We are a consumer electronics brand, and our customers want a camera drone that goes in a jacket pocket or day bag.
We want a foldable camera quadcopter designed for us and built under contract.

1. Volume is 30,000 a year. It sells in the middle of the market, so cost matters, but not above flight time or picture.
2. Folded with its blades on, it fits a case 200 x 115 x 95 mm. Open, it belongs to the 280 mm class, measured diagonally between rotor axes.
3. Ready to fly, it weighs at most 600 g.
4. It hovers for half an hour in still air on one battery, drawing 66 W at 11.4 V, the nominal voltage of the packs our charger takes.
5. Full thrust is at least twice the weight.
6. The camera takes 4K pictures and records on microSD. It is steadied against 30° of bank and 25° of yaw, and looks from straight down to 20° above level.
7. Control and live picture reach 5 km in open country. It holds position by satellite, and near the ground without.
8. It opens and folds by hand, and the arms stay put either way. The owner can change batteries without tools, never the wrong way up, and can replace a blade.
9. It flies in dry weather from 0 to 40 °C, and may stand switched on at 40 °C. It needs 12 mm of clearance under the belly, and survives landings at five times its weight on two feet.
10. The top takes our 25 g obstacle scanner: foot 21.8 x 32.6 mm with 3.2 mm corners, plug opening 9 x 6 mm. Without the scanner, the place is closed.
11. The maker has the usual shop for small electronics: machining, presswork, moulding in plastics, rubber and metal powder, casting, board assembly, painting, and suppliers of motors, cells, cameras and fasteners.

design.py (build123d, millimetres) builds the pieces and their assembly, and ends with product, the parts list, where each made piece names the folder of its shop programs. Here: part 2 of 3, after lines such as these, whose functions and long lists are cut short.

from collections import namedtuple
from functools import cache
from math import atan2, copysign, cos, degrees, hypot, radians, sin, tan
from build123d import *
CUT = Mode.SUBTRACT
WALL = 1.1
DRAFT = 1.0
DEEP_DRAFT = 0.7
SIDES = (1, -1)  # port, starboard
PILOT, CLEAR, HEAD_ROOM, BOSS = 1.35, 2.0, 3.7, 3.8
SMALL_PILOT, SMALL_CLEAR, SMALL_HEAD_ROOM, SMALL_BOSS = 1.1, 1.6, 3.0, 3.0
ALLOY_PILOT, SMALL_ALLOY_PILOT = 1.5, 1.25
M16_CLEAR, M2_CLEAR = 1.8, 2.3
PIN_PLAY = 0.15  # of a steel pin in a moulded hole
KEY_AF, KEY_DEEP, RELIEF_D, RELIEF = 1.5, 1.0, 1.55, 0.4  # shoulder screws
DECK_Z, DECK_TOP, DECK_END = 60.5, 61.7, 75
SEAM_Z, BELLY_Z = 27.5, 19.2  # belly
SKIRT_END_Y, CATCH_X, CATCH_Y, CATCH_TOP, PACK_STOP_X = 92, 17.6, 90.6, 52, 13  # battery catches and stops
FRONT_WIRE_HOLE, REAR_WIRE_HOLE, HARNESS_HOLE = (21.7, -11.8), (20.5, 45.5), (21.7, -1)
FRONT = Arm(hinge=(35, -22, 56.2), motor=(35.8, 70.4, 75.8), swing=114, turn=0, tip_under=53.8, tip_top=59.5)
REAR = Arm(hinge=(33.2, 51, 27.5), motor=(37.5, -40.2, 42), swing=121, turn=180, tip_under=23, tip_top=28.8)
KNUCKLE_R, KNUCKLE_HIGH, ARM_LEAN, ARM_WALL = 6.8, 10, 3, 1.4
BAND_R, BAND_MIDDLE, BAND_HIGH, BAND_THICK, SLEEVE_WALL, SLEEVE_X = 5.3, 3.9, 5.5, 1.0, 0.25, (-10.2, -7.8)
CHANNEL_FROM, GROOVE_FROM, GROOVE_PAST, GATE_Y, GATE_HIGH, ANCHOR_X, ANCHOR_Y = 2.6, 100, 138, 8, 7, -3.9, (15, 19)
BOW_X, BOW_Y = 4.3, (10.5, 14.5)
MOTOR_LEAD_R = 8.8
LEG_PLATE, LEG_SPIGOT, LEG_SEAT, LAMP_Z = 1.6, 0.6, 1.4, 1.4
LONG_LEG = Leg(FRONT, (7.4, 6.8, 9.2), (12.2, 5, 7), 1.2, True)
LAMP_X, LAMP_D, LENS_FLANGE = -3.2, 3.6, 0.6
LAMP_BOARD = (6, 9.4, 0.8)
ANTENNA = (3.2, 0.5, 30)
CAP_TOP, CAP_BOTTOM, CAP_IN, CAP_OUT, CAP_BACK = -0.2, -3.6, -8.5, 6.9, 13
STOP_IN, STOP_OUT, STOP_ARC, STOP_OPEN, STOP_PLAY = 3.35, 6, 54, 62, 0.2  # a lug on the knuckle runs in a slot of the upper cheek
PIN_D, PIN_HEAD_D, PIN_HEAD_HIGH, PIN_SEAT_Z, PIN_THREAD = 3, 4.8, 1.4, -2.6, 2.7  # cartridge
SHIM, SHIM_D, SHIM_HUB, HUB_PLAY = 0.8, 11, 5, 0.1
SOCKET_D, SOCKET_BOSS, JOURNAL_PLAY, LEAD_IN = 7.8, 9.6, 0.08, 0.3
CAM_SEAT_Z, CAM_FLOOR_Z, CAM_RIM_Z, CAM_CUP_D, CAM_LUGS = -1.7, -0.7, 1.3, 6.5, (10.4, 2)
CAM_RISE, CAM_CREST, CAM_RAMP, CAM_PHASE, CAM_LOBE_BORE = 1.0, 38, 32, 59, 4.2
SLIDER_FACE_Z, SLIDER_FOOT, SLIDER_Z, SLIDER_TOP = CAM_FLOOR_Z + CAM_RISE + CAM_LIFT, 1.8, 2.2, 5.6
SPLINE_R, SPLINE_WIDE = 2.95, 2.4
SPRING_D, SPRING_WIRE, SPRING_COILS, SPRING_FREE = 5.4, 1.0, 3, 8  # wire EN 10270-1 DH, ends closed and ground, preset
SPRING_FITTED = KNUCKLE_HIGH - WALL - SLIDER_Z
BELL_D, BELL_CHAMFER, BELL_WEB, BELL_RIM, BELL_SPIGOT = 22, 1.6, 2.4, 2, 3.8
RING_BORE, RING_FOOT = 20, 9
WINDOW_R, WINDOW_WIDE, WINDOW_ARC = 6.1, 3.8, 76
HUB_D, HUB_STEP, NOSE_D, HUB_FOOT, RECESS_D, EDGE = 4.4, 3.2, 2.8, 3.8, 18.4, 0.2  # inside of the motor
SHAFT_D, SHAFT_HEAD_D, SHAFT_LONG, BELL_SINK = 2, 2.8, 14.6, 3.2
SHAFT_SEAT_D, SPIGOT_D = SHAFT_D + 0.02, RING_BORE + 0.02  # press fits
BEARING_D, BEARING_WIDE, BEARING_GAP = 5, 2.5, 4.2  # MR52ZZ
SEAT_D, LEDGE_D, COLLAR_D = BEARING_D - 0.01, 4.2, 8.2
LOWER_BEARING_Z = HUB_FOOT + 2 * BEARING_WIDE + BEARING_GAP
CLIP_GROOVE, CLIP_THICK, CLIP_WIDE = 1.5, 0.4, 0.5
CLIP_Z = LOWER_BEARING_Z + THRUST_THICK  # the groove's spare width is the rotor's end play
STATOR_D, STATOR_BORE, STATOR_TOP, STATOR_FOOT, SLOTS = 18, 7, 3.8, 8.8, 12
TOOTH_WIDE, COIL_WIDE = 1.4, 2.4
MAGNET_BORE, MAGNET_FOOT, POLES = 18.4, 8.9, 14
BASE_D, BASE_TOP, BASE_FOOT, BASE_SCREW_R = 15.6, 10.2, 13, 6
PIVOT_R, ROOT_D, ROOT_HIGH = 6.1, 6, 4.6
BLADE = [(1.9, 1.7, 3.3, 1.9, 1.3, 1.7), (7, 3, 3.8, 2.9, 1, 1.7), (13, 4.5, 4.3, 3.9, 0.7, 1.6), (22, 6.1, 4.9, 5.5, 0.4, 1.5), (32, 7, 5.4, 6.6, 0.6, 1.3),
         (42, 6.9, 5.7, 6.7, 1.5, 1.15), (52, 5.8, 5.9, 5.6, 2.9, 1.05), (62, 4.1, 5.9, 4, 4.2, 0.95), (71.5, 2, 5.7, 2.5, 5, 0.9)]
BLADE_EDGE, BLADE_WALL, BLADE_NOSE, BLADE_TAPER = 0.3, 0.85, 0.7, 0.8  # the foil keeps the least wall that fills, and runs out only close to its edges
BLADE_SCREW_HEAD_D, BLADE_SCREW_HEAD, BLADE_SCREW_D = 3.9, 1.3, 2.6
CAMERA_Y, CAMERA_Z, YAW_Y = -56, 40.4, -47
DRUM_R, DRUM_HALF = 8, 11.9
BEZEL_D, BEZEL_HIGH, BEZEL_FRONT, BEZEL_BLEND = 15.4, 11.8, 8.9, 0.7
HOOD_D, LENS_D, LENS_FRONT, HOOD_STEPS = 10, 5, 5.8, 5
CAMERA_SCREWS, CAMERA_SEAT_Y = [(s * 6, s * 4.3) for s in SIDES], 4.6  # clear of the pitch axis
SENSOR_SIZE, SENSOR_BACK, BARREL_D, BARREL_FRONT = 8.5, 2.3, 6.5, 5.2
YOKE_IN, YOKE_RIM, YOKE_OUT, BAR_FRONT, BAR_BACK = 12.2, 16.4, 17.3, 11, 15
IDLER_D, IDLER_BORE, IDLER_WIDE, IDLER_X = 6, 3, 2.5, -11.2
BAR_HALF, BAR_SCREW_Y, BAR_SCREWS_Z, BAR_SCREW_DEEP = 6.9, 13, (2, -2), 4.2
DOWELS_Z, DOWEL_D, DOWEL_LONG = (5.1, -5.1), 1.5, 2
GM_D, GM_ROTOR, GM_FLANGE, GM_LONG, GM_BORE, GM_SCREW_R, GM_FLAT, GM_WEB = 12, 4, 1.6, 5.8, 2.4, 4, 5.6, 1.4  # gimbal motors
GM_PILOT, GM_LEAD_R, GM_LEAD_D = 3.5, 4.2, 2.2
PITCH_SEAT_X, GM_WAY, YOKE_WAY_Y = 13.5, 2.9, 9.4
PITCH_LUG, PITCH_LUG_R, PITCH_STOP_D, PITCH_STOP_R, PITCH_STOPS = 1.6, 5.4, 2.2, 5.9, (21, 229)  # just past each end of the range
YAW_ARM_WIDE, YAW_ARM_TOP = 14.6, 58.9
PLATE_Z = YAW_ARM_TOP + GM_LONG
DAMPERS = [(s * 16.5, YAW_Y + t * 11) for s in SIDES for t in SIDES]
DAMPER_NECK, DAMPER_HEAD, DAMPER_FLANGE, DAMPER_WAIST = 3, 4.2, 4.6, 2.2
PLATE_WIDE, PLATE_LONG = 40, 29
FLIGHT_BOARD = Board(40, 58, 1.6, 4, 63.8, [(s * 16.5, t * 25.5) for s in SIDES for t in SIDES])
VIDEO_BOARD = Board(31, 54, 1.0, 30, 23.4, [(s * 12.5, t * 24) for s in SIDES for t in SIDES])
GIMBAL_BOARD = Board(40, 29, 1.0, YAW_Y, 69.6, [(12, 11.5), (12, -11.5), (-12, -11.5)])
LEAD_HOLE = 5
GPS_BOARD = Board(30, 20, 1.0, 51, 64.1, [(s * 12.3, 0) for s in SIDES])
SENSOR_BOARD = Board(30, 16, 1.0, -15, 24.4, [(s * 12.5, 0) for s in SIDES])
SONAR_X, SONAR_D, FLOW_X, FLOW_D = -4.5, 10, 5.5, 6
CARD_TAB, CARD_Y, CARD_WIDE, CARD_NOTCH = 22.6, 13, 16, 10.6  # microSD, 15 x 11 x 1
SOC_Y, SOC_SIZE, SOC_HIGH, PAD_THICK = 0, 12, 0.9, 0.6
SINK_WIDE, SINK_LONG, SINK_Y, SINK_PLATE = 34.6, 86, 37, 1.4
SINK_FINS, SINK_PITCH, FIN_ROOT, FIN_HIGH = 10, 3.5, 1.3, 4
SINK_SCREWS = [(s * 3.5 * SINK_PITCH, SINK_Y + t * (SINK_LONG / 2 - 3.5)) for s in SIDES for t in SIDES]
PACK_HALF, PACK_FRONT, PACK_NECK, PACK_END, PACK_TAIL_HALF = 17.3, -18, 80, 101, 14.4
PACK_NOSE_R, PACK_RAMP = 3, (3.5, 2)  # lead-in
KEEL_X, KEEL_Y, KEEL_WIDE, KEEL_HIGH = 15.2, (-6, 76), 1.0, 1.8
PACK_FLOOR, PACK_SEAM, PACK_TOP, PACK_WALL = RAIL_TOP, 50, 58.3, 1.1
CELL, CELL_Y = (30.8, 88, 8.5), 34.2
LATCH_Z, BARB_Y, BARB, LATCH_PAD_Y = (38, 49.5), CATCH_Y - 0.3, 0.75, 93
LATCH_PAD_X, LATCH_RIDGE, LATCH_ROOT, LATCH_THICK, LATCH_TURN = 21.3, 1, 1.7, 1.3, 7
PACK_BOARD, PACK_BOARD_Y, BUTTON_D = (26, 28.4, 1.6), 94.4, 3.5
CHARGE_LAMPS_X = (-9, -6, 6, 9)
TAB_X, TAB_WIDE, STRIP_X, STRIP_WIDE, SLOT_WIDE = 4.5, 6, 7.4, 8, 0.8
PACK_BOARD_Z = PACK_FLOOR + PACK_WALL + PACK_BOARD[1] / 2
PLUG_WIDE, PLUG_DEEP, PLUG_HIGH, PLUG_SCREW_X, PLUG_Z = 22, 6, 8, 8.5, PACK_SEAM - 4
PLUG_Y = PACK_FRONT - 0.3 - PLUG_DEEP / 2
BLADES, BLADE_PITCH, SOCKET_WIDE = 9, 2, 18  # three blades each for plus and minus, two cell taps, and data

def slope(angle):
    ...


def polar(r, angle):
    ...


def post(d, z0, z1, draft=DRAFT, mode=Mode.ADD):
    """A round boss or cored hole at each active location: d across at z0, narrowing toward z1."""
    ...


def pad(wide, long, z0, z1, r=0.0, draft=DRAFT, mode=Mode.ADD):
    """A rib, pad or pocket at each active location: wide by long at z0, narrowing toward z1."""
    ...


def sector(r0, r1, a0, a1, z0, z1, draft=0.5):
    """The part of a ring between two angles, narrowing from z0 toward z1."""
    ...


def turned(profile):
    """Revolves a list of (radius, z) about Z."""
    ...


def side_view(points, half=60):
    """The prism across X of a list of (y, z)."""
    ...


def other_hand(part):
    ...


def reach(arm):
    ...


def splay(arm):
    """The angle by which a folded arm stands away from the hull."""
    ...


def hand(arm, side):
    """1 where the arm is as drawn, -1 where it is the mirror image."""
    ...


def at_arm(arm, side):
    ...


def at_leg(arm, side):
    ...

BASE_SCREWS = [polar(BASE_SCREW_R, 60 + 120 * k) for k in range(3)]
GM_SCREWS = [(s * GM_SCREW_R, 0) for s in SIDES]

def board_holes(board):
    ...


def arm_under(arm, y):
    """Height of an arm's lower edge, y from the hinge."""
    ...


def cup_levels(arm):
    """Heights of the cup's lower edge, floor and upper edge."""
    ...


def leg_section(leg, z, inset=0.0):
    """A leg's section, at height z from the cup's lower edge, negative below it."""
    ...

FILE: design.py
def make_antenna():
    with BuildPart() as strip:
        Box(ANTENNA[1], ANTENNA[0], ANTENNA[2], align=(Align.MIN, Align.CENTER, Align.MAX))
    return strip.part


def at_antenna():
    """The strip lies on the inner wall of the long leg's hollow."""
    (x0, z0), (x1, z1) = ((leg_section(LONG_LEG, z, 1.0).bounding_box().min.X, z) for z in (-3, -30))
    return Location((x0, 0, z0), (0, -degrees(atan2(x1 - x0, z0 - z1)), 0))


@cache
def cam_lobes():
    """Two lobes on z = 0, with ramps of 34 degrees at their working radius of 2.6. A pair of them, greased and pressed together with 48 N or more,
    pulls an arm through the last 17 degrees or more to its open or its folded stop."""
    rib = lambda angle, z: Wire.make_polygon([(*polar(r, angle), h) for r, h in ((1, -0.4), (4, -0.4), (4, z), (1, z))])
    ramp = [(CAM_CREST / 2 + CAM_RAMP * k / 4, CAM_RISE * (1 - k / 4)) for k in range(5)]
    with BuildPart() as lobes:
        with PolarLocations(0, 2):
            add(Solid.make_loft([rib(-a, z) for a, z in ramp[::-1]] + [rib(a, z) for a, z in ramp], ruled=True))
    return lobes.part


@cache
def make_fixed_cam():
    """A cup with the lobes on its floor."""
    r, cup = (SOCKET_D - JOURNAL_PLAY) / 2, CAM_CUP_D / 2
    with BuildPart() as cam:
        with Locations((0, 0, CAM_FLOOR_Z)):
            add(cam_lobes())
        post(CAM_CUP_D + 0.4, CAM_SEAT_Z, CAM_RIM_Z, 0, Mode.INTERSECT)
        turned([(0, CAM_SEAT_Z), (r, CAM_SEAT_Z), (r, CAM_RIM_Z - EDGE), (r - EDGE, CAM_RIM_Z), (cup, CAM_RIM_Z), (cup, CAM_FLOOR_Z), (0, CAM_FLOOR_Z)])
        with PolarLocations((CAM_LUGS[0] / 2 + cup + 0.2) / 2, 2):
            pad(CAM_LUGS[0] / 2 - cup - 0.2, CAM_LUGS[1], CAM_SEAT_Z, CAP_TOP - 0.1, draft=0)
        post(PIN_D + 0.05, CAM_SEAT_Z, CAM_RIM_Z, 0, CUT)
    return cam.part


@cache
def make_sliding_cam():
    """Its nose carries the lobes, and its cup holds the spring. Two grooves run on the arm's splines, and either way round is right.."""
    r, nose, seat = SOCKET_D / 2 - 0.12, CAM_CUP_D / 2 - 0.1, SPRING_D / 2 + 0.1
    with BuildPart() as cam:
        with Locations(Location((0, 0, SLIDER_FACE_Z), (180, 0, 0))):
            add(cam_lobes())
        post(2 * nose, CAM_SEAT_Z, SLIDER_TOP, 0, Mode.INTERSECT)
        post(CAM_LOBE_BORE, CAM_SEAT_Z, SLIDER_TOP, 0, CUT)
        turned([(0, SLIDER_FACE_Z), (nose, SLIDER_FACE_Z), (nose, SLIDER_FOOT), (r, SLIDER_FOOT), (r - 0.04, SLIDER_TOP - EDGE), (r - 0.04 - EDGE, SLIDER_TOP),
                (seat + 0.04, SLIDER_TOP), (seat, SLIDER_Z), (0, SLIDER_Z)])
        with PolarLocations(SPLINE_R + 0.5, 2, 90):
            for end in (SLIDER_TOP, CAM_FLOOR_Z):
                pad(2, SPLINE_WIDE - 0.02, SLIDER_FOOT, end, draft=-0.5, mode=CUT)
        post(PIN_D + 0.06, CAM_SEAT_Z, SLIDER_TOP, 0, CUT)
    return cam.part


@cache
def make_hinge_shim():
    """The arm's thrust face."""
    with BuildPart() as shim:
        add(ring(SHIM_HUB + HUB_PLAY, SHIM_D, SHIM))
        add(sector(2, SHIM_D, -STOP_ARC / 2 - 2, STOP_ARC / 2 + 2, -0.1, SHIM + 0.1, 0), mode=CUT)
    return shim.part


def make_hinge_spring():
    with BuildPart() as spring:
        with BuildSketch():
            Circle(SPRING_D / 2)
            Circle(SPRING_D / 2 - SPRING_WIRE, mode=CUT)
        extrude(amount=SPRING_FITTED)
    return spring.part


PIN_LONG = KNUCKLE_HIGH + SHIM - PIN_SEAT_Z


def shoulder_screw(head_d, head, shank_d, shank, thread):
    """A headed M2 shoulder screw with a hexagon socket and a relief behind the thread; its head stands on z = 0."""
    with BuildPart() as screw:
        turned([(0, head), (head_d / 2 - 0.2, head), (head_d / 2, head - 0.2), (head_d / 2, 0), (shank_d / 2, 0), (shank_d / 2, -shank), (RELIEF_D / 2, -shank),
                (RELIEF_D / 2, -shank - RELIEF), (1, -shank - RELIEF), (1, 0.2 - shank - thread), (0.8, -shank - thread), (0, -shank - thread)])
        with BuildSketch(Plane.XY.offset(head)):
            RegularPolygon(KEY_AF / 2, 6, major_radius=False)
        extrude(amount=-KEY_DEEP, mode=CUT)
    return screw.part


def make_hinge_pin():
    return shoulder_screw(PIN_HEAD_D, PIN_HEAD_HIGH, PIN_D, PIN_LONG, PIN_THREAD)


# Rotor motors and blades


def make_bell():
    r, spigot, bore = BELL_D / 2, SPIGOT_D / 2, SHAFT_D / 2
    with BuildPart() as bell:
        turned([(BELL_SINK / 2, 0), (r - BELL_CHAMFER, 0), (r, -BELL_CHAMFER), (r, EDGE - BELL_RIM), (r - EDGE, -BELL_RIM), (spigot, -BELL_RIM),
                (spigot, EDGE - BELL_SPIGOT), (spigot - EDGE, -BELL_SPIGOT), (RECESS_D / 2, -BELL_SPIGOT), (RECESS_D / 2, -BELL_WEB), (HUB_D / 2, -BELL_WEB), (HUB_D / 2, -HUB_STEP),
                (NOSE_D / 2, -HUB_STEP), (NOSE_D / 2, -HUB_FOOT), (bore, -HUB_FOOT), (bore, bore - BELL_SINK / 2)])
        with BuildSketch():
            with PolarLocations(0, 2, 90):
                SlotArc(Edge.make_circle(WINDOW_R, start_angle=-WINDOW_ARC / 2, end_angle=WINDOW_ARC / 2), WINDOW_WIDE)
        extrude(amount=-BELL_WEB, mode=CUT)
        with PolarLocations(PIVOT_R, 2):
            Hole(1)  # M2
    return bell.part


def make_flux_ring():
    r, bore = BELL_D / 2, RING_BORE / 2
    with BuildPart() as ring:
        turned([(bore, -BELL_RIM - EDGE), (bore + EDGE, -BELL_RIM), (r - EDGE, -BELL_RIM), (r, -BELL_RIM - EDGE), (r, -RING_FOOT), (bore, -RING_FOOT)])
    return ring.part


def make_magnets():
    with BuildPart() as magnets:
        with BuildSketch(Plane.XY.offset(-BELL_SPIGOT)):
            Circle(RING_BORE / 2 - 0.02)
            Circle(MAGNET_BORE / 2, mode=CUT)
            with PolarLocations(MAGNET_BORE / 2, POLES):
                Rectangle(1, 0.7, mode=CUT)
        extrude(amount=BELL_SPIGOT - MAGNET_FOOT)
    return magnets.part


@cache
def make_stator():
    with BuildPart() as core:
        with BuildSketch(Plane.XY.offset(-STATOR_TOP)):
            Circle(STATOR_D / 2)
            Circle(STATOR_D / 2 - 0.6, mode=CUT)
            with PolarLocations(STATOR_D / 2, SLOTS, 180 / SLOTS):
                Rectangle(2, 1, mode=CUT)
            with PolarLocations(6.3, SLOTS):
                Rectangle(4.6, TOOTH_WIDE)
            Circle(4.4)
            Circle(STATOR_BORE / 2 + 0.015, mode=CUT)
        extrude(amount=STATOR_TOP - STATOR_FOOT)
    return core.part


@cache
def make_winding():
    """Twelve coils, joined by the ring of their links under the core."""
    high, middle = STATOR_FOOT - STATOR_TOP, -(STATOR_TOP + STATOR_FOOT) / 2
    with BuildPart() as coil:
        with BuildSketch(Plane.YZ.offset(4.7)):
            RectangleRounded(COIL_WIDE, high + 2, 1.0)
            Rectangle(TOOTH_WIDE, high, mode=CUT)
        extrude(amount=3.4)
    with BuildPart() as winding:
        with Locations((0, 0, middle)):
            with PolarLocations(0, SLOTS):
                add(coil.part)
        with BuildSketch(Plane.XY.offset(-STATOR_FOOT - 0.2)):
            Circle(5.6)
            Circle(4.9, mode=CUT)
        extrude(amount=-0.9)
    return winding.part


def make_motor_base():
    tube, bore, ledge = STATOR_BORE / 2, SEAT_D / 2, LEDGE_D / 2
    upper, lower = HUB_FOOT + BEARING_WIDE, LOWER_BEARING_Z - BEARING_WIDE
    with BuildPart() as base:
        turned([(bore, -HUB_FOOT - EDGE), (bore + EDGE, -HUB_FOOT), (tube - EDGE, -HUB_FOOT), (tube, -HUB_FOOT - EDGE), (tube, -STATOR_FOOT), (COLLAR_D / 2, -STATOR_FOOT),
                (COLLAR_D / 2, -BASE_TOP), (BASE_D / 2, -BASE_TOP), (BASE_D / 2, -BASE_FOOT), (bore + EDGE, -BASE_FOOT), (bore, EDGE - BASE_FOOT), (bore, -lower), (ledge, -lower),
                (ledge, -upper), (bore, -upper)])
        with Locations(*BASE_SCREWS):
            post(2, -BASE_FOOT, -BASE_TOP, 0, CUT)  # M2
    return base.part


def make_motor_shaft():
    """Its countersunk head lies flush in the bell; the groove takes a DIN 6799 clip."""
    r, seat, head, groove = SHAFT_D / 2, SHAFT_SEAT_D / 2, SHAFT_HEAD_D / 2, CLIP_GROOVE / 2
    with BuildPart() as shaft:
        turned([(0, 0), (head, 0), (head, head - BELL_SINK / 2), (seat, seat - BELL_SINK / 2), (seat, -HUB_STEP), (r, -HUB_STEP), (r, -CLIP_Z), (groove, -CLIP_Z), (groove, -CLIP_Z - CLIP_WIDE),
                (r, -CLIP_Z - CLIP_WIDE), (r, EDGE - SHAFT_LONG), (r - EDGE, -SHAFT_LONG), (0, -SHAFT_LONG)])
    return shaft.part


def airfoil(y, lead, lead_z, trail, trail_z, thick):
    """The upper and lower line of a blade's section, from the leading edge (toward -X) to the trailing edge."""
    chord = lead + trail
    nose, tail, camber = min(BLADE_NOSE / chord, 0.13), min(BLADE_TAPER / chord, 0.25), 0.035 * chord
    stations = ((0, BLADE_EDGE), (nose, max(0.72 * thick, BLADE_WALL)), (0.3, thick), (0.6, 0.7 * thick + 0.3 * BLADE_WALL), (1 - tail, BLADE_WALL), (1, BLADE_EDGE))
    line = lambda s: [Vector(-lead + chord * t, y, lead_z + (trail_z - lead_z) * t + 4 * camber * t * (1 - t) + s * high / 2) for t, high in stations]
    return line(1), line(-1)


@cache
def make_blade():
    """The blade that turns counter-clockwise, seen from above."""
    sections = []
    for row in BLADE:
        upper, lower = airfoil(*row)
        sections.append(Wire([Edge.make_spline(upper), Edge.make_line(upper[-1], lower[-1]), Edge.make_spline(lower[::-1]), Edge.make_line(lower[0], upper[0])]))
    with BuildPart() as blade:
        add(Solid.make_loft(sections))
        post(ROOT_D, 0.05, ROOT_HIGH, 0.7)
        chamfer(blade.edges().filter_by(GeomType.CIRCLE).filter_by_position(Axis.Z, ROOT_HIGH - 0.01, ROOT_HIGH + 0.01), 0.3)
        post(BLADE_SCREW_HEAD_D + 0.3, ROOT_HIGH, ROOT_HIGH - BLADE_SCREW_HEAD - 0.1, DRAFT, CUT)
        post(BLADE_SCREW_D + PIN_PLAY, 0, ROOT_HIGH, 0, CUT)
    return blade.part


def make_blade_mirrored():
    return other_hand(make_blade())


def make_blade_screw():
    return shoulder_screw(BLADE_SCREW_HEAD_D, BLADE_SCREW_HEAD, BLADE_SCREW_D, ROOT_HIGH - BLADE_SCREW_HEAD, BELL_WEB)


# Gimbal and camera

ALONG_X, ALONG_Y = Rot(0, 90, 0), Rot(-90, 0, 0)  # a post's z becomes x, or y
AT_CAMERA = Pos(0, CAMERA_Y, CAMERA_Z)
ROLL_SEAT_Y = BAR_BACK + GM_LONG
YAW_AXIS_Y, YAW_TOP = YAW_Y - CAMERA_Y, YAW_ARM_TOP - CAMERA_Z
LEADS_Z = YAW_TOP - GM_WEB - 2.2  # where the leads pass through the yaw arm
AT_PITCH_MOTOR = AT_CAMERA * Location((PITCH_SEAT_X, 0, 0), (0, -90, 0))
AT_ROLL_MOTOR = AT_CAMERA * Location((0, ROLL_SEAT_Y, 0), (90, 0, 0))
AT_YAW_MOTOR = Location((0, YAW_Y, PLATE_Z), (180, 0, 0))


def make_gimbal_stator():
    """Flange with Hall board and pilot, bearing hub and wound core."""
    bore, pilot = GM_BORE / 2, GM_PILOT / 2 - 0.01
    with BuildPart() as stator:
        turned([(bore, 0.1), (bore, EDGE - GM_WEB), (bore + EDGE, -GM_WEB), (pilot - EDGE, -GM_WEB), (pilot, EDGE - GM_WEB), (pilot, 0), (GM_D / 2, 0), (GM_D / 2, GM_FLANGE),
                (2.4, GM_FLANGE), (2.4, 2), (4.6, 2), (4.6, 3.9), (1.53, 3.9), (1.53, 0.1)])
        with Locations(*GM_SCREWS):
            post(1.6, 0, GM_FLANGE, 0, CUT)
    return stator.part


def make_gimbal_rotor():
    """Magnet cup on a hollow shaft, with a pilot and a flat that keys it."""
    bore, pilot, end = GM_BORE / 2, GM_PILOT / 2 - 0.01, GM_LONG + GM_WEB
    rim, web = GM_LONG - GM_ROTOR, GM_LONG - GM_FLANGE
    with BuildPart() as rotor:
        turned([(bore, 0.3), (1.5, 0.3), (1.5, web), (4.8, web), (4.8, rim), (GM_D / 2, rim), (GM_D / 2, GM_LONG),
                (pilot, GM_LONG), (pilot, end - EDGE), (pilot - EDGE, end), (bore + EDGE, end), (bore, end - EDGE)])
        with Locations((0, -GM_FLAT - 1)):
            pad(GM_D, 2, 0, GM_LONG, draft=0, mode=CUT)
        with Locations(*GM_SCREWS):
            post(1.6, web, GM_LONG, 0, CUT)
    return rotor.part


def drum_half(way):
    """Half of the camera's drum, toward -Y or +Y."""
    with BuildPart() as half:
        with Locations(ALONG_X):
            post(2 * DRUM_R, -DRUM_HALF - 1, DRUM_HALF + 1, 0)
        with Locations(ALONG_Y):
            pad(2 * DRUM_HALF, 20, 0, way * 9, mode=Mode.INTERSECT)
    return half.part


def drum_seats():
    """Seats that the drum's halves close round: the pitch motor's rotor and the idle bearing.."""
    with BuildPart() as seats:
        with Locations(ALONG_X):
            post(GM_D + 0.06, PITCH_SEAT_X - GM_LONG, DRUM_HALF + 1, 0)
        with Locations((0, -GM_FLAT - 1.03, 0)):
            Box(40, 2, 20, mode=CUT)
        with Locations(ALONG_X):
            post(IDLER_D, IDLER_X, IDLER_X + IDLER_WIDE, 0)
            post(IDLER_D - 1.2, -DRUM_HALF - 1, -7.8, 0)
    return seats.part


def drum_room(way):
    with BuildPart() as room:
        with Locations(ALONG_X):
            post(2 * DRUM_R - 2, -9, 9, 0)
        with Locations(Pos(-0.1, 0, 0) * ALONG_Y):
            pad(15.8, 20, -0.5 * way, 9 * way, mode=Mode.INTERSECT)
    return room.part


@cache
def make_camera_front():
    with BuildPart() as front:
        add(drum_half(-1))
        with BuildSketch(Plane.XZ.offset(1)) as bezel:
            Circle(BEZEL_D / 2 + 0.1)
            Rectangle(BEZEL_D + 1, BEZEL_HIGH + 0.2, mode=Mode.INTERSECT)
            fillet(bezel.vertices(), 1.2)
        extrude(amount=BEZEL_FRONT - 1, taper=DRAFT)
        fillet([e for e in front.edges() if abs(e.center().X) < DRUM_HALF - 1 and abs(hypot(e.center().Y, e.center().Z) - DRUM_R) < 0.01 and e.center().Y < -1], BEZEL_BLEND)
        with BuildSketch(Plane.XZ.offset(BEZEL_FRONT)) as face:
            Circle(BEZEL_D / 2 - 0.8)
            Rectangle(BEZEL_D, BEZEL_HIGH - 1.5, mode=Mode.INTERSECT)
            fillet(face.vertices(), 0.6)
        extrude(amount=-0.4, mode=CUT)
        with BuildPart(mode=CUT):
            add(drum_room(-1))
            with Locations(ALONG_Y):
                pad(11, 20, -4.3, -9, draft=-DRAFT, mode=CUT)
        with Locations(ALONG_Y):
            for k in range(HOOD_STEPS):  # the stepped lens hood
                post(HOOD_D - k * (HOOD_D - LENS_D) / HOOD_STEPS, -BEZEL_FRONT, 0.8 + 0.45 * k - BEZEL_FRONT, 10, CUT)
            post(LENS_D + 0.1, -BEZEL_FRONT, 0, 0, CUT)
            post(BARREL_D + 0.1, -BARREL_FRONT, 0, 0, CUT)
        with BuildPart():
            with Locations(ALONG_Y):
                with Locations(*CAMERA_SCREWS):
                    post(SMALL_BOSS, 0, -DRUM_R, -DRAFT)
            with Locations(ALONG_X):
                post(2 * DRUM_R - 1, -DRUM_HALF + 1, DRUM_HALF - 1, 0, Mode.INTERSECT)
        with Locations(ALONG_Y):
            with Locations(*CAMERA_SCREWS):
                post(SMALL_PILOT, 0, -4.2, 0.5, CUT)
        add(drum_seats(), mode=CUT)
    return front.part


@cache
def make_camera_back():
    with BuildPart() as back:
        add(drum_half(1))
        add(drum_room(1), mode=CUT)
        with BuildPart():
            with Locations(ALONG_Y):
                with Locations(*CAMERA_SCREWS):
                    post(SMALL_BOSS + 0.3, 0, DRUM_R, -DRAFT)
                    post(SMALL_BOSS + 1.9, CAMERA_SEAT_Y - 1, DRUM_R, -DRAFT)
                with GridLocations(1, 6, 1, 2):
                    pad(4, 1, SENSOR_BACK, DRUM_R, draft=-DRAFT)  # ribs behind the image sensor
            with Locations(ALONG_X):
                post(2 * DRUM_R - 1, -DRUM_HALF + 1, DRUM_HALF - 1, 0, Mode.INTERSECT)
        with Locations(ALONG_Y):
            with Locations(*CAMERA_SCREWS):
                post(SMALL_HEAD_ROOM, DRUM_R + 0.1, CAMERA_SEAT_Y, DRAFT, CUT)
                post(SMALL_CLEAR + 0.1, DRUM_R, 0, 0.5, CUT)
        add(drum_seats(), mode=CUT)
        with Locations(Pos(-DRUM_HALF, 0, PITCH_LUG_R) * ALONG_Y):
            pad(2 * PITCH_LUG, PITCH_LUG, 0, PITCH_LUG)  # stop lug
    return back.part


def make_camera_module():
    """Lens barrel, holder and sensor board, along Z."""
    with BuildPart() as module:
        pad(SENSOR_SIZE, SENSOR_SIZE, -SENSOR_BACK, -1.5, 0.5, 0)
        pad(SENSOR_SIZE - 0.5, SENSOR_SIZE - 0.5, -1.5, 1.5, 1, 0)
        post(BARREL_D, 1.5, BARREL_FRONT, 0)
        post(LENS_D, BARREL_FRONT, LENS_FRONT + 0.5, 0)
        post(LENS_D - 1, LENS_FRONT, LENS_FRONT + 0.5, 0, CUT)
    return module.part


def make_lens():
    with BuildPart() as lens:
        with BuildSketch(Plane.XZ):
            with BuildLine():
                r = LENS_D / 2 - 0.5
                Polyline((0, LENS_FRONT + 0.9), (0, LENS_FRONT), (r, LENS_FRONT), (r, LENS_FRONT + 0.3))
                TangentArc((0, LENS_FRONT + 0.9), (r, LENS_FRONT + 0.3), tangent=(1, 0))
            make_face()
        revolve(axis=Axis.Z)
    return lens.part


def cheek_profile(x, inset=0.0):
    """A cheek of the yoke seen from the side: round about the pitch axis, square behind."""
    with BuildSketch(Plane.YZ.offset(x)) as profile:
        with BuildLine():
            r, back = DRUM_R - inset, BAR_BACK + 0.1 - inset
            FilletPolyline((0, r), (back, r), (back, -r), (0, -r), radius=1.8 - inset)
            ThreePointArc((0, -r), (-r, 0), (0, r))
        make_face()
    return profile.sketch


def motor_holes(z0, z1):
    """Two screw holes for a gimbal motor, and the reamed seat of its pilot.."""
    post(GM_PILOT, z0, z1, 0, CUT)
    with Locations(*GM_SCREWS):
        post(M16_CLEAR, z0, z1, 0, CUT)


@cache
def yoke_casting():
    """The roll link: a bar on the roll motor, and the port cheek that holds the pitch motor."""
    bar = lambda x, less: Wire.make_polygon([(x, y, s * (BAR_HALF - less)) for y, s in ((BAR_FRONT + less, 1), (BAR_BACK, 1), (BAR_BACK, -1), (BAR_FRONT + less, -1))])
    with BuildPart() as yoke:
        extrude(cheek_profile(YOKE_RIM), YOKE_IN - YOKE_RIM, taper=DRAFT)
        add(Solid.make_loft([bar(YOKE_IN, 0), bar(-YOKE_IN, 2 * YOKE_IN * slope(DEEP_DRAFT))], ruled=True))
        # Inside: the motor's seat, and room for screw heads and leads
        extrude(cheek_profile(YOKE_RIM, WALL), PITCH_SEAT_X + GM_WEB - YOKE_RIM, taper=3, mode=CUT)
        with Locations(ALONG_X):
            post(GM_D + 0.4, YOKE_IN, PITCH_SEAT_X, 3, CUT)
        with Locations(ALONG_Y):
            pad(3.2 * GM_SCREW_R, 4.4, BAR_FRONT, BAR_BACK - GM_WEB, 1.9, 3, CUT)
    return yoke.part


def make_yoke():
    with BuildPart() as yoke:
        add(yoke_casting())
        with Locations(ALONG_X):
            motor_holes(YOKE_IN, YOKE_RIM)
            with Locations((0, YOKE_WAY_Y)):
                post(GM_WAY, YOKE_IN, YOKE_RIM, 0, CUT)
            with Locations((0, -GM_LEAD_R)):
                post(GM_LEAD_D, YOKE_IN, YOKE_RIM, 0, CUT)
            with Locations(*[(z, BAR_SCREW_Y) for z in DOWELS_Z]):
                post(DOWEL_D, -YOKE_IN, DOWEL_LONG + 0.5 - YOKE_IN, 0, CUT)
            with Locations(*[(z, BAR_SCREW_Y) for z in BAR_SCREWS_Z]):
                post(SMALL_ALLOY_PILOT, -YOKE_IN, BAR_SCREW_DEEP - YOKE_IN, 0, CUT)
        with Locations(ALONG_Y):
            motor_holes(BAR_FRONT, BAR_BACK)
    return yoke.part


def make_yoke_cover():
    with BuildPart() as cover:
        extrude(cheek_profile(YOKE_RIM), YOKE_OUT - YOKE_RIM, taper=3)
        with Locations(ALONG_X * Pos(0, BAR_BACK - WALL - 0.5)):
            pad(10, 1, YOKE_RIM, YOKE_RIM - 1, draft=3)  # a lip and a peg that locate it
        with Locations(ALONG_X * Pos(0, WALL + 0.65 - DRUM_R)):
            post(1.1, YOKE_RIM, YOKE_RIM - 1, 3)
    return cover.part


@cache
def make_idle_cheek():
    """The starboard cheek, dowelled to the yoke. The camera's idle bearing floats on its pin, and two posts keep the camera from winding up its leads."""
    inner = WALL - YOKE_OUT
    with BuildPart() as cheek:
        extrude(cheek_profile(-YOKE_IN), YOKE_IN - YOKE_OUT, taper=DRAFT)
        extrude(cheek_profile(-YOKE_IN, WALL), inner + YOKE_IN, taper=DRAFT, mode=CUT)
        with Locations(ALONG_X):
            post(IDLER_BORE + 1, inner, IDLER_X)
            post(IDLER_BORE - 0.02, IDLER_X, IDLER_X + IDLER_WIDE, 0)
            post(IDLER_BORE - 0.02, IDLER_X + IDLER_WIDE, IDLER_X + IDLER_WIDE + LEAD_IN, 40)
            with Locations(*[polar(PITCH_STOP_R, 90 + angle) for angle in PITCH_STOPS]):
                post(PITCH_STOP_D, inner, -YOKE_IN)
            with Locations((0, BAR_SCREW_Y - 0.3)):
                pad(2 * DRUM_R - 1.2, 4.4, inner, -YOKE_IN, 0.6)
            with Locations(*[(z, BAR_SCREW_Y) for z in DOWELS_Z]):
                post(DOWEL_D - 0.02, -YOKE_IN, DOWEL_LONG - LEAD_IN - YOKE_IN, 0)
                post(DOWEL_D - 0.02, DOWEL_LONG - LEAD_IN - YOKE_IN, DOWEL_LONG - YOKE_IN, 30)
            with Locations(*[(z, BAR_SCREW_Y) for z in BAR_SCREWS_Z]):
                post(SMALL_HEAD_ROOM + 0.1, -YOKE_OUT, -YOKE_IN - 1.6, DRAFT, CUT)
                post(SMALL_CLEAR, -YOKE_OUT, -YOKE_IN, 0, CUT)
    return cheek.part


@cache
def yaw_casting():
    """Hangs under the yaw motor and reaches down behind the roll motor."""
    half = YAW_ARM_WIDE / 2
    with BuildPart() as arm:
        with BuildSketch(Plane.XZ.offset(-ROLL_SEAT_Y)):
            with BuildLine():
                Polyline((half - 0.3, 0), (half, YAW_TOP), (-half, YAW_TOP), (0.3 - half, 0))
                ThreePointArc((0.3 - half, 0), (0, 0.5 - half), (half - 0.3, 0))
            make_face()
        extrude(amount=-GM_WEB - 1.4)
        with BuildSketch(Plane.XY.offset(YAW_TOP)):
            with BuildLine():
                Polyline((half - 0.1, YAW_AXIS_Y), (half - 0.1, ROLL_SEAT_Y + 0.5), (0.1 - half, ROLL_SEAT_Y + 0.5), (0.1 - half, YAW_AXIS_Y))
                ThreePointArc((0.1 - half, YAW_AXIS_Y), (0, YAW_AXIS_Y - half + 0.1), (half - 0.1, YAW_AXIS_Y))
            make_face()
        extrude(amount=-GM_WEB)
        with Locations(ALONG_Y):
            with Locations((0, 3 - YAW_TOP / 2)):
                pad(YAW_ARM_WIDE - 2.8, YAW_TOP + 2, ROLL_SEAT_Y + 4, ROLL_SEAT_Y + GM_WEB, 3.5, 3, CUT)  # channel for leads and screw heads
    return arm.part


def make_yaw_arm():
    with BuildPart() as arm:
        add(yaw_casting())
        with Locations((0, YAW_AXIS_Y)):
            motor_holes(YAW_TOP, YAW_TOP - GM_WEB)
        with Locations(ALONG_Y):
            motor_holes(ROLL_SEAT_Y, ROLL_SEAT_Y + 3)
            with Locations((0, -LEADS_Z)):
                post(GM_WAY, ROLL_SEAT_Y, ROLL_SEAT_Y + GM_WEB, 0, CUT)
            with Locations((0, -GM_LEAD_R)):
                post(GM_LEAD_D, ROLL_SEAT_Y, ROLL_SEAT_Y + GM_WEB, 0, CUT)
    return arm.part


@cache
def plate_casting():
    """Stands on four dampers in the nose, with the yaw motor under it and the gimbal board above.."""
    with BuildPart() as plate:
        with Locations((0, YAW_Y)):
            pad(PLATE_WIDE, PLATE_LONG, PLATE_Z, PLATE_Z + GM_WEB, 3.5, 2)
            with GridLocations(PLATE_WIDE, 1, 2, 1):
                pad(14, 12, PLATE_Z + GM_WEB, PLATE_Z, 4, 2, CUT)
        with Locations(*DAMPERS):
            post(DAMPER_NECK + 0.1, PLATE_Z + GM_WEB, PLATE_Z, 2, CUT)
        with Locations(*board_holes(GIMBAL_BOARD)):
            post(BOSS, PLATE_Z + GM_WEB, GIMBAL_BOARD.z, 2)
    return plate.part


def make_gimbal_plate():
    with BuildPart() as plate:
        add(plate_casting())
        with Locations((0, YAW_Y)):
            motor_holes(PLATE_Z, PLATE_Z + GM_WEB)
        with Locations((0, YAW_Y + GM_LEAD_R)):
            post(GM_LEAD_D, PLATE_Z, PLATE_Z + GM_WEB, 0, CUT)
        with Locations(*board_holes(GIMBAL_BOARD)):
            post(ALLOY_PILOT, GIMBAL_BOARD.z, PLATE_Z, 0, CUT)
    return plate.part

def make_damper():
    """A buffer of 20 Shore A silicone, buttoned into deck and plate. Its waist puts the gimbal's bounce at half the rotors' frequency.."""
    neck, head, flange = DAMPER_NECK / 2, DAMPER_HEAD / 2, DAMPER_FLANGE / 2
    deck, plate, top = DECK_TOP - DECK_Z, PLATE_Z - DECK_Z, PLATE_Z + GM_WEB - DECK_Z
    with BuildPart() as damper:
        with BuildSketch(Plane.XZ):
            with BuildLine():
                Polyline((flange, plate - 0.5), (flange, plate), (neck, plate), (neck, top), (head, top), (head, top + 0.4), (neck - 0.3, top + 1.2), (0, top + 1.2),
                         (0, -1.2), (neck - 0.3, -1.2), (head, -0.4), (head, 0), (neck, 0), (neck, deck), (flange, deck), (flange, deck + 0.5))
                FilletPolyline((flange, deck + 0.5), (DAMPER_WAIST / 2, deck + 0.6), (DAMPER_WAIST / 2, plate - 0.6), (flange, plate - 0.5), radius=0.4)
            make_face()
        revolve(axis=Axis.Z)
    return damper.part


# Boards and sensors


def bare_board(wide, long, thick, holes=()):
    with BuildPart() as board:
        with BuildSketch():
            RectangleRounded(wide, long, 1)
            if holes:
                with Locations(*holes):
                    Circle(CLEAR / 2, mode=CUT)
        extrude(amount=thick)
    return board.part


def make_flight_board():
    with BuildPart() as board:
        add(bare_board(*FLIGHT_BOARD[:3], FLIGHT_BOARD.holes))
        with Locations(*[(x, y - FLIGHT_BOARD.y) for x, y in SUPPLY_PADS]):
            Hole(SUPPLY_HOLE / 2)
    return board.part


def make_video_board():
    """A tab carries the card socket out to the hull's side; its notch leaves room for a fingernail."""
    with BuildPart() as board:
        add(bare_board(*VIDEO_BOARD[:3], VIDEO_BOARD.holes))
        with BuildSketch():
            with Locations((-CARD_TAB, -CARD_Y)):
                RectangleRounded(10, CARD_WIDE + 0.6, 1, align=(Align.MIN, Align.CENTER))
                RectangleRounded(4, CARD_NOTCH, 1, mode=CUT)
        extrude(amount=VIDEO_BOARD.thick)
    return board.part


def make_gimbal_board():
    """The gimbal's leads come up through its middle, so that they are plugged in from above."""
    with BuildPart() as board:
        add(bare_board(*GIMBAL_BOARD[:3], GIMBAL_BOARD.holes))
        Hole(LEAD_HOLE / 2)
    return board.part


def make_lamp_board():
    return bare_board(*LAMP_BOARD)


def make_pack_board():
    """The cells' two end tabs and the two strips are soldered into slots, at their full width."""
    with BuildPart() as board:
        add(bare_board(*PACK_BOARD))
        with BuildSketch():
            for (x, z), wide in ((MINUS_TAB, TAB_WIDE), (PLUS_TAB, TAB_WIDE), *[((STRIP_X, z), STRIP_WIDE) for z in STRIPS_Z]):
                with Locations((x, PACK_BOARD_Z - z)):
                    SlotOverall(wide + SLOT_WIDE, SLOT_WIDE)
        extrude(amount=PACK_BOARD[2], mode=CUT)
    return board.part


def at_board(board):
    return Pos(0, board.y, board.z)


def block(wide, long, high, r=0.0):
    with BuildPart() as part:
        pad(wide, long, 0, high, r, 0)
    return part.part


def make_gps_receiver():
    with BuildPart() as receiver:
        add(bare_board(*GPS_BOARD[:3], GPS_BOARD.holes))
        pad(16, 13, 0, -1.6, 0.5, 0)
    return receiver.part


def make_gps_patch():
    with BuildPart() as patch:
        pad(18, 18, 0, 3.8, 2, 0)
        pad(14, 14, 3.8, 3.9, 0.5, 0)
        post(2, 3.9, 4.3, 20)
    return patch.part


def make_downward_sensor():
    """Ultrasonic ranger and optical flow camera on one board."""
    drop = BELLY_Z + 0.3 - SENSOR_BOARD.z
    with BuildPart() as sensor:
        add(bare_board(*SENSOR_BOARD[:3], SENSOR_BOARD.holes))
        for x, d in ((SONAR_X, SONAR_D), (FLOW_X, FLOW_D)):
            with Locations((x, 0)):
                post(d, 0, drop, 0)
                post(d - 1.6, drop, drop + 0.6, 30, CUT)
    return sensor.part


@cache
def sink_casting():
    """A finned plate under the belly. Four posts carry the video board, and a pedestal reaches the pad on its processor.
    With 29 cm2 of black plate and 60 cm2 of fins it has about 14 K/W in still air."""
    under = BELLY_Z - SINK_PLATE
    with BuildPart() as sink:
        with Locations((0, SINK_Y)):
            pad(SINK_WIDE, SINK_LONG, BELLY_Z, under, 2, 2)
        for k in range(SINK_FINS):
            x = SINK_PITCH * (k - (SINK_FINS - 1) / 2)
            with Locations((x, SINK_Y)):
                pad(FIN_ROOT, SINK_LONG - (14 if (x, SINK_SCREWS[0][1]) in SINK_SCREWS else 3), under, under - FIN_HIGH, 0.6, 2)
        fillet([edge for wire in sink.faces().filter_by_position(Axis.Z, under - 0.01, under + 0.01).sort_by(SortBy.AREA)[-1].inner_wires() for edge in wire.edges()], 0.5)
        with Locations((0, VIDEO_BOARD.y + SOC_Y)):
            pad(SOC_SIZE + 0.8, SOC_SIZE + 0.8, BELLY_Z, VIDEO_BOARD.z - SOC_HIGH - PAD_THICK, 1, 3)
        with Locations(*board_holes(VIDEO_BOARD)):
            post(BOSS, BELLY_Z, VIDEO_BOARD.z, 2)
    return sink.part


def make_heat_sink():
    with BuildPart() as sink:
        add(sink_casting())
        with Locations(*board_holes(VIDEO_BOARD)):
            post(ALLOY_PILOT, VIDEO_BOARD.z, BELLY_Z, 0, CUT)
        with Locations(*SINK_SCREWS):
            post(CLEAR, BELLY_Z, BELLY_Z - SINK_PLATE, 0, CUT)
    return sink.part


# Battery


def pack_outline(z, inset=0.0):
    """The battery case in plan: wide round the cells, narrow between the latches."""
    less = inset + abs(z - PACK_SEAM) * slope(DEEP_DRAFT)
    side = [(PACK_HALF - less, PACK_FRONT + less), (PACK_HALF - less, PACK_NECK - less), (PACK_TAIL_HALF - less, PACK_NECK - less), (PACK_TAIL_HALF - less, PACK_END - less)]
    outline = Wire.make_polygon([(x, y, z) for x, y in side] + [(-x, y, z) for x, y in side[::-1]])
    outline = outline.fillet_2d(PACK_NOSE_R - inset, [v for v in outline.vertices() if v.Y < 0])
    return outline.fillet_2d(1.6 - inset, [v for v in outline.vertices() if v.Y > PACK_NECK + 5])


def pack_body(z, inset=0.0):
    """Half of the case from the seam to z, or its hollow, with a ramp across the nose."""
    way, (long, high) = 1 if z > PACK_SEAM else -1, PACK_RAMP
    edge = z - way * (high + inset * hypot(1, high / long))
    with BuildPart() as body:
        add(Solid.make_loft([pack_outline(PACK_SEAM, inset), pack_outline(z - way * inset, inset)], ruled=True))
        add(side_view([(PACK_FRONT - long, edge - way * high), (PACK_FRONT + 2 * long, edge + 2 * way * high), (PACK_FRONT - long, edge + 2 * way * high)]), mode=CUT)
    return body.part


def pack_half(z):
    """A tray from the seam to z, with half of each window in its tail."""
    with BuildPart() as tray:
        add(pack_body(z))
        add(pack_body(z, PACK_WALL), mode=CUT)
        with Locations(Pos(0, 0, PACK_SEAM) * ALONG_Y):
            post(BUTTON_D + 0.5, PACK_END - 2, PACK_END + 1, 0, CUT)
            with Locations(*[(x, 0) for x in CHARGE_LAMPS_X]):
                post(1.4, PACK_END - 2, PACK_END + 1, 0, CUT)
    return tray.part


@cache
def make_battery_tray():
    inner, face = PACK_HALF - LATCH_ROOT, PACK_HALF - 0.02
    with BuildPart() as tray:
        add(pack_half(PACK_FLOOR))
        # The keel lies off centre: upside down, it meets the top shell at the mouth of the bay
        with Locations((KEEL_X, sum(KEEL_Y) / 2)):
            pad(KEEL_WIDE, KEEL_Y[1] - KEEL_Y[0], PACK_FLOOR + 0.1, PACK_FLOOR - KEEL_HIGH, 0.45)
        with Locations((0, PACK_FRONT + 0.5)):
            pad(SOCKET_WIDE + 0.4, 3, PACK_SEAM + 0.1, PLUG_Z - PLUG_HIGH / 2, draft=0.5, mode=CUT)
        with Locations(*[(s * (PACK_BOARD[0] / 2 - 0.3), PACK_BOARD_Y + PACK_BOARD[2] / 2 + t * (PACK_BOARD[2] / 2 + 0.7)) for s in SIDES for t in SIDES]):
            pad(2, 1.25, PACK_FLOOR + 0.5, PACK_SEAM - 6, draft=0.5)  # slots for the board
        # Two tapered latches: a ramp, a barb, and a finger pad that stands proud of the hull and ends in a ridge
        with BuildSketch(Plane.XY.offset(LATCH_Z[1])):
            with BuildLine():
                Polyline((inner, PACK_NECK - 0.6), (face, PACK_NECK - 0.6), (face, BARB_Y - 3), (CATCH_X + BARB + 0.1, BARB_Y - 0.5), (CATCH_X + BARB + 0.1, BARB_Y), (face, BARB_Y),
                         (face, LATCH_PAD_Y - 0.7), (LATCH_PAD_X - 0.6, LATCH_PAD_Y - 0.7), (LATCH_PAD_X, LATCH_PAD_Y), (LATCH_PAD_X, PACK_END - 2), (LATCH_PAD_X + LATCH_RIDGE, PACK_END - 1),
                         (LATCH_PAD_X + LATCH_RIDGE, PACK_END), (LATCH_PAD_X - 0.6, PACK_END), (LATCH_PAD_X - LATCH_THICK, PACK_END - 2), (LATCH_PAD_X - LATCH_THICK, LATCH_PAD_Y + 0.7),
                         (inner + 1.2, LATCH_PAD_Y + 0.7), (inner + 0.5, LATCH_PAD_Y - 0.3), close=True)
            make_face()
            mirror(about=Plane.YZ)
        extrude(amount=LATCH_Z[0] - LATCH_Z[1], taper=0.5)
    return tray.part


def make_battery_lid():
    with BuildPart() as lid:
        add(pack_half(PACK_TOP))
        with Locations(*[(s * (half - PACK_WALL - 0.7), y) for s in SIDES for half, y in ((PACK_HALF, PACK_FRONT + 5.4), (PACK_TAIL_HALF, PACK_NECK + 7))]):
            pad(1.65, 1.4, PACK_TOP - PACK_WALL + 0.1, PACK_SEAM - 1.5)  # ribs that locate it in the tray while its cement sets
    return lid.part


def make_battery_socket():
    """Nine-pole blade socket; its groove sits in the notch of the tray."""
    with BuildPart() as socket:
        with Locations((0, 3)):
            pad(SOCKET_WIDE, 6, -PLUG_HIGH / 2, PLUG_HIGH / 2, draft=0)
        for y, deep in ((PACK_WALL + 0.8, 1.2), (-0.15, 0.3)):
            with Locations((0, y)):
                pad(SOCKET_WIDE + 3, deep, -PLUG_HIGH / 2, PLUG_HIGH / 2, draft=0)
        with Locations((0, 2)):
            with GridLocations(BLADE_PITCH, 1, BLADES, 1):
                pad(0.7, 6, -2.3, 2.3, draft=0, mode=CUT)
    return socket.part


def make_battery_plug():
    top = DECK_Z - PLUG_Z
    with BuildPart() as plug:
        pad(PLUG_WIDE, PLUG_DEEP, -PLUG_HIGH / 2, top, 1, 0)
        with Locations((0, PLUG_DEEP / 2 + 2.4)):
            with GridLocations(BLADE_PITCH, 1, BLADES, 1):
                pad(0.6, 4.8, -2, 2, draft=0)
        with GridLocations(2 * PLUG_SCREW_X, 1, 2, 1):
            post(PILOT, top, top - 5, 0, CUT)
    return plug.part


def make_power_button():
    with BuildPart() as button:
        pad(6, 6, 0, 3.3, 0.4, 0)
        post(BUTTON_D, 3.3, PACK_END + 0.3 - PACK_BOARD_Y - PACK_BOARD[2], 0)
    return button.part


# Standard parts


def make_wire_sleeve():
    """Shrunk on an arm's wires and glued into the hull's wall."""
    with BuildPart() as sleeve:
        pad(BAND_HIGH + 2 * SLEEVE_WALL, BAND_THICK + 2 * SLEEVE_WALL, *SLEEVE_X, 0.5, 0)
        pad(BAND_HIGH, BAND_THICK, *SLEEVE_X, 0.25, 0, CUT)
    return sleeve.part


def pan_screw(d, long, head_d, head, point):
    with BuildPart() as screw:
        turned([(0, head), (0.34 * head_d, head), (head_d / 2, 0.55 * head), (head_d / 2, 0), (d / 2, 0), (d / 2, point - long), (max(d / 2 - point, 0.15), -long), (0, -long)])
        with PolarLocations(0, 2, 0, 180):
            pad(0.5 * head_d, 0.14 * head_d, head, 0.4 * head, draft=8, mode=CUT)
    return screw.part


def tapping_screw(d, long):
    return pan_screw(d, long, 1.9 * d, 0.83 * d, 0.8 * d)


def ring(bore, d, high):
    with BuildPart() as part:
        with BuildSketch():
            Circle(d / 2)
            Circle(bore / 2, mode=CUT)
        extrude(amount=high)
    return part.part


def make_clip():
    with BuildPart() as clip:
        add(ring(CLIP_GROOVE, 4, CLIP_THICK))
        with Locations((1.5, 0)):
            pad(3, 1.3, 0, CLIP_THICK, draft=0, mode=CUT)
    return clip.part


# Wiring

PHASE_WIRE, THIN_WIRE, GIMBAL_LEAD = 0.9, 0.7, 0.87  # a gimbal lead is seven loose wires of 36 AWG, 0.29 across
FLIGHT_TOP = FLIGHT_BOARD.z + FLIGHT_BOARD.thick
# Solder pads on the port half of the flight board: three phases, then the lamp's plus and minus
FRONT_PADS = [(18.2, -17.2 + 2.2 * k) for k in range(3)] + [(18.2, -10.8), (18.2, -9.2)]
REAR_PADS = [(8.2 + 2.2 * k, 31.2) for k in range(3)] + [(4.5, 31.2), (6.1, 31.2)]
SUPPLY_PADS, SUPPLY_HOLE = [(3.6, PLUG_Y), (-3.6, PLUG_Y)], 1.8
LAMP_PADS = [(-1.8, -1.6), (-1.8, 1.6)]
TAB_LEVELS = [PACK_FLOOR + PACK_WALL + CELL[2] * (k + 0.5) for k in range(3)]
# Slots and pads of the battery board, as x and z
MINUS_TAB, PLUS_TAB, STRIPS_Z = (-TAB_X, 30.6), (TAB_X, 55), (45.4, 43.1)
TAP_PADS, SENSE_PADS, THERMISTOR_PADS = ([(x, 55.1) for x in row] for row in ((-11, -9.3, -7.6), (-5.7, -4.1), (-2.3, -0.7)))
THERMISTOR = (1.6, 1.2, 3)
# Sockets, in plan
FLIGHT_TO_GIMBAL, FLIGHT_TO_VIDEO, FLIGHT_TO_GPS = (-9.5, -22.2), (17.2, 0.8), (0, 30.2)
GIMBAL_TO_FLIGHT, GIMBAL_TO_VIDEO = (FLIGHT_TO_GIMBAL[0], -35.3), (2, -35.3)
GIMBAL_SOCKETS = {"yaw": (16.8, YAW_Y + 5.4), "roll": (16.8, YAW_Y - 5.4), "pitch": (-3.5, YAW_Y - 11.7), "camera": (-16.8, YAW_Y - 2)}
VIDEO_TO_SENSOR, VIDEO_TO_CAMERA, VIDEO_TO_FLIGHT = (0, 5.8), (0, 13), (8, 13)
RADIO, RADIO_AT, RADIO_SOCKETS = (13, 15, 1.8), (5, 25.5), {1: (9, 20), -1: (1, 20)}
LOOP_X, LOOP_TOP = 15.2, 72
SERVICE_LOOP = (25, 55, 32)  # y of its end, and z of its two runs: 45 mm of spare lead, taped to the skirt, lets the belly be plugged up before it is closed
CORNER_NAMES = ["front port", "front starboard", "rear port", "rear starboard"]


def lead(d, finish, *ways, bend=3.2):
    """A cable along the corners of its way, each (body, point), bent round them at bend diameters."""
    ways = [(body, Vector(point)) for body, point in ways]
    runs = [(b[1] - a[1]) for a, b in zip(ways, ways[1:])]
    rounded = lambda v: [round(c, 2) for c in v]
    through = [[ways[0][0], rounded(ways[0][1]), rounded(runs[0].normalized())]]
    for (body, corner), before, after in zip(ways[1:], runs, runs[1:]):
        back = min(max(bend * d * slope(before.get_angle(after) / 2), 0.6), 0.49 * before.length if len(through) > 1 else 0.95 * before.length, 0.95 * after.length)
        through += [[body, rounded(corner - before.normalized() * back), rounded(before.normalized())], [body, rounded(corner + after.normalized() * back), rounded(after.normalized())]]
    through.append([ways[-1][0], rounded(ways[-1][1]), rounded(runs[-1].normalized())])
    return {"d": d, "finish": finish, "through": through}


def service_loop(x, y, inset=0.0):
    """Down from the deck beside the battery, aft and back again."""
    end, upper, lower = SERVICE_LOOP
    return [(x, y, upper - inset), (x, end - inset, upper - inset), (x, end - inset, lower + inset), (x, y, lower + inset)]


def arm_leads(arm, side, name):
    """Three phases and a lamp pair in every arm, and an antenna lead in the front ones. They cross the hinge one above the other, between two fixed ends.
    Folded, they lie in a bow inside the arm's root; unfolding winds this bow into the knuckle's groove, so no wire slides in or out of the hull."""
    body, end, (low, floor, top) = f"{name} arm", reach(arm), cup_levels(arm)
    on_arm = lambda x, y, z: (body, (at_arm(arm, side) * Pos(hand(arm, side) * x, y, z)).position)
    on_leg = lambda x, y, z: (body, (at_leg(arm, side) * Pos(x, hand(arm, side) * y, z)).position)
    on_hull = lambda x, y, z: ("frame", (side * x, y, z))
    leads = []
    for k in range(6 if arm is FRONT else 5):
        column, row = divmod(k, 3)
        x, rise, level = -2.1 - 0.95 * (1 - column), 0.95 * (2 - row), BAND_MIDDLE + PHASE_WIRE * (2.5 - k)
        if column == 0:
            way = [on_arm(row - 1, end - MOTOR_LEAD_R, top - 0.3), on_arm(row - 1, end - MOTOR_LEAD_R, low + 2.2), on_arm(row - 1, end - 16, low + 2.2)]
        elif row < 2:
            way = [on_leg(LAMP_X + LAMP_PADS[row][0], LAMP_PADS[row][1], LAMP_Z + LAMP_BOARD[2] + 0.35), on_arm(-2.2 - 0.8 * row, end - 11, low + 2.4)]
        else:
            way = [on_leg(LONG_LEG.root[0] - 1.4, 0, -3), on_leg(LONG_LEG.root[0] - 1.4, 0, 3.6), on_arm(1.6, end - 5, low + 3.4), on_arm(2.2, end - 12, low + 3.4)]
        way += [on_arm(x, 61, arm_under(arm, 61) + 2.4 + 0.9 * rise), on_arm(x - 0.2, 48, arm_under(arm, 48) + 2.4 + rise),
                on_arm(ANCHOR_X, ANCHOR_Y[1] + 2, level), on_arm(ANCHOR_X, BOW_Y[0], level), on_arm(BOW_X, BOW_Y[1], level), on_arm(BOW_X, BAND_R + BOW_X * slope(splay(arm)), level)]
        y, z = arm.hinge[1] + (BAND_R if arm is FRONT else -BAND_R), arm.hinge[2] + level
        way.append(on_hull(arm.hinge[0] + SLEEVE_X[1] + 1, y, z))
        if arm is REAR:
            x, rising = REAR_WIRE_HOLE[0] - 0.7, y + PHASE_WIRE * (k - 2)
            way += [on_hull(arm.hinge[0] + SLEEVE_X[0] - 0.4, y, z), on_hull(x, rising, z), on_hull(x, rising, FLIGHT_TOP + 1.4 + column),
                    on_hull(REAR_PADS[k][0] + 1, REAR_PADS[k][1] + 4, FLIGHT_TOP + 1), on_hull(*REAR_PADS[k], FLIGHT_TOP + 0.45)]
        elif k < 5:
            x, rising = FRONT_WIRE_HOLE[0] - 0.4, FRONT_WIRE_HOLE[1] + 0.8 + PHASE_WIRE * k
            way += [on_hull(x, y, z), on_hull(x, rising, z), on_hull(x, rising, LOOP_TOP), on_hull(LOOP_X, FRONT_PADS[k][1], LOOP_TOP),
                    on_hull(LOOP_X, FRONT_PADS[k][1], FLIGHT_TOP + 2.6), on_hull(*FRONT_PADS[k], FLIGHT_TOP + 0.45)]
        else:
            x, under, over = FRONT_WIRE_HOLE[0] - 0.4, VIDEO_BOARD.z + 1.2, VIDEO_BOARD.z + VIDEO_BOARD.thick + RADIO[2]
            u, v = RADIO_SOCKETS[side]
            way += [on_hull(x, y, z), on_hull(x, -8, z), *(on_hull(*p) for p in service_loop(x, -2, 3)), on_hull(x, -2, under), on_hull(12, -2, under),
                    on_hull(side * u, 4, over), on_hull(side * u, v, over)]
        leads.append(lead(THIN_WIRE if column else PHASE_WIRE, ("black", "white", "yellow", "red", "black", "grey")[k] + " rubber", *way))
    return leads


def gimbal_leads():
    """One lead from each motor, and two from the camera with its signals in twisted pairs. They are threaded bare through the hollow shafts,
    where they twist freely, and their insulation-piercing plugs are pressed on afterwards."""
    on = lambda body, x, y, z: (body, (AT_CAMERA * Pos(x, y, z)).position)
    back, cheek, front, half = ROLL_SEAT_Y + GM_WEB + 1.6, PITCH_SEAT_X + GM_WEB + 0.9, BAR_FRONT - 0.8, GIMBAL_LEAD / 2 + 0.01
    socket_z = GIMBAL_BOARD.z + GIMBAL_BOARD.thick + 1.4

    def from_socket(name, x, y):
        u, v = GIMBAL_SOCKETS[name]
        return [("frame", p) for p in ((u, v + y, socket_z), (0.6 * u + x, YAW_Y + 0.6 * (v - YAW_Y) + y, socket_z + 1.6), (x, YAW_Y + y, socket_z + 1.6))]

    def to_roll(name, a, b):
        """Through the yaw shaft and behind the arm; a and b place the lead in the bundle."""
        return [*from_socket(name, a, b), on("yaw arm", a, YAW_AXIS_Y + b, LEADS_Z + b), on("yaw arm", a, back + b, LEADS_Z + b)]

    def to_pitch(name, a, b):
        """On through the roll shaft and along the bar into the cheek."""
        return [*to_roll(name, a, b), on("yaw arm", a, back + b, -b), on("yoke", a, front + 0.4 * a, -b), on("yoke", 8, front + 0.4 * a, -b),
                on("yoke", YOKE_IN - 1, YOKE_WAY_Y + a, -b), on("yoke", cheek, YOKE_WAY_Y + a, -b)]

    ways = [[*from_socket("yaw", 0, 1.6), ("frame", (0, YAW_Y + 1.6, GIMBAL_BOARD.z - 0.5)), ("frame", (0, YAW_Y + GM_LEAD_R, PLATE_Z + 1)), ("frame", (0, YAW_Y + GM_LEAD_R, PLATE_Z))],
            [*to_roll("roll", half, -half), on("yaw arm", half, back - half, GM_LEAD_R), on("yaw arm", half, ROLL_SEAT_Y, GM_LEAD_R)],
            [*to_pitch("pitch", half, half), on("yoke", cheek, 5, -1.7), on("yoke", cheek, -0.5, -1.7), on("yoke", cheek, -GM_LEAD_R, 0), on("yoke", PITCH_SEAT_X, -GM_LEAD_R, 0)],
            *[[*to_pitch("camera", -half, b), on("yoke", cheek, -0.4, -b), on("camera", 5.3, -0.4, -b), on("camera", 5.3, 5.4, -b), on("camera", 0, 5.4, -b), on("camera", 0, SENSOR_BACK, -b)]
              for b in (half, -half)]]
    return [lead(GIMBAL_LEAD, "black rubber", *way, bend=3.05) for way in ways]
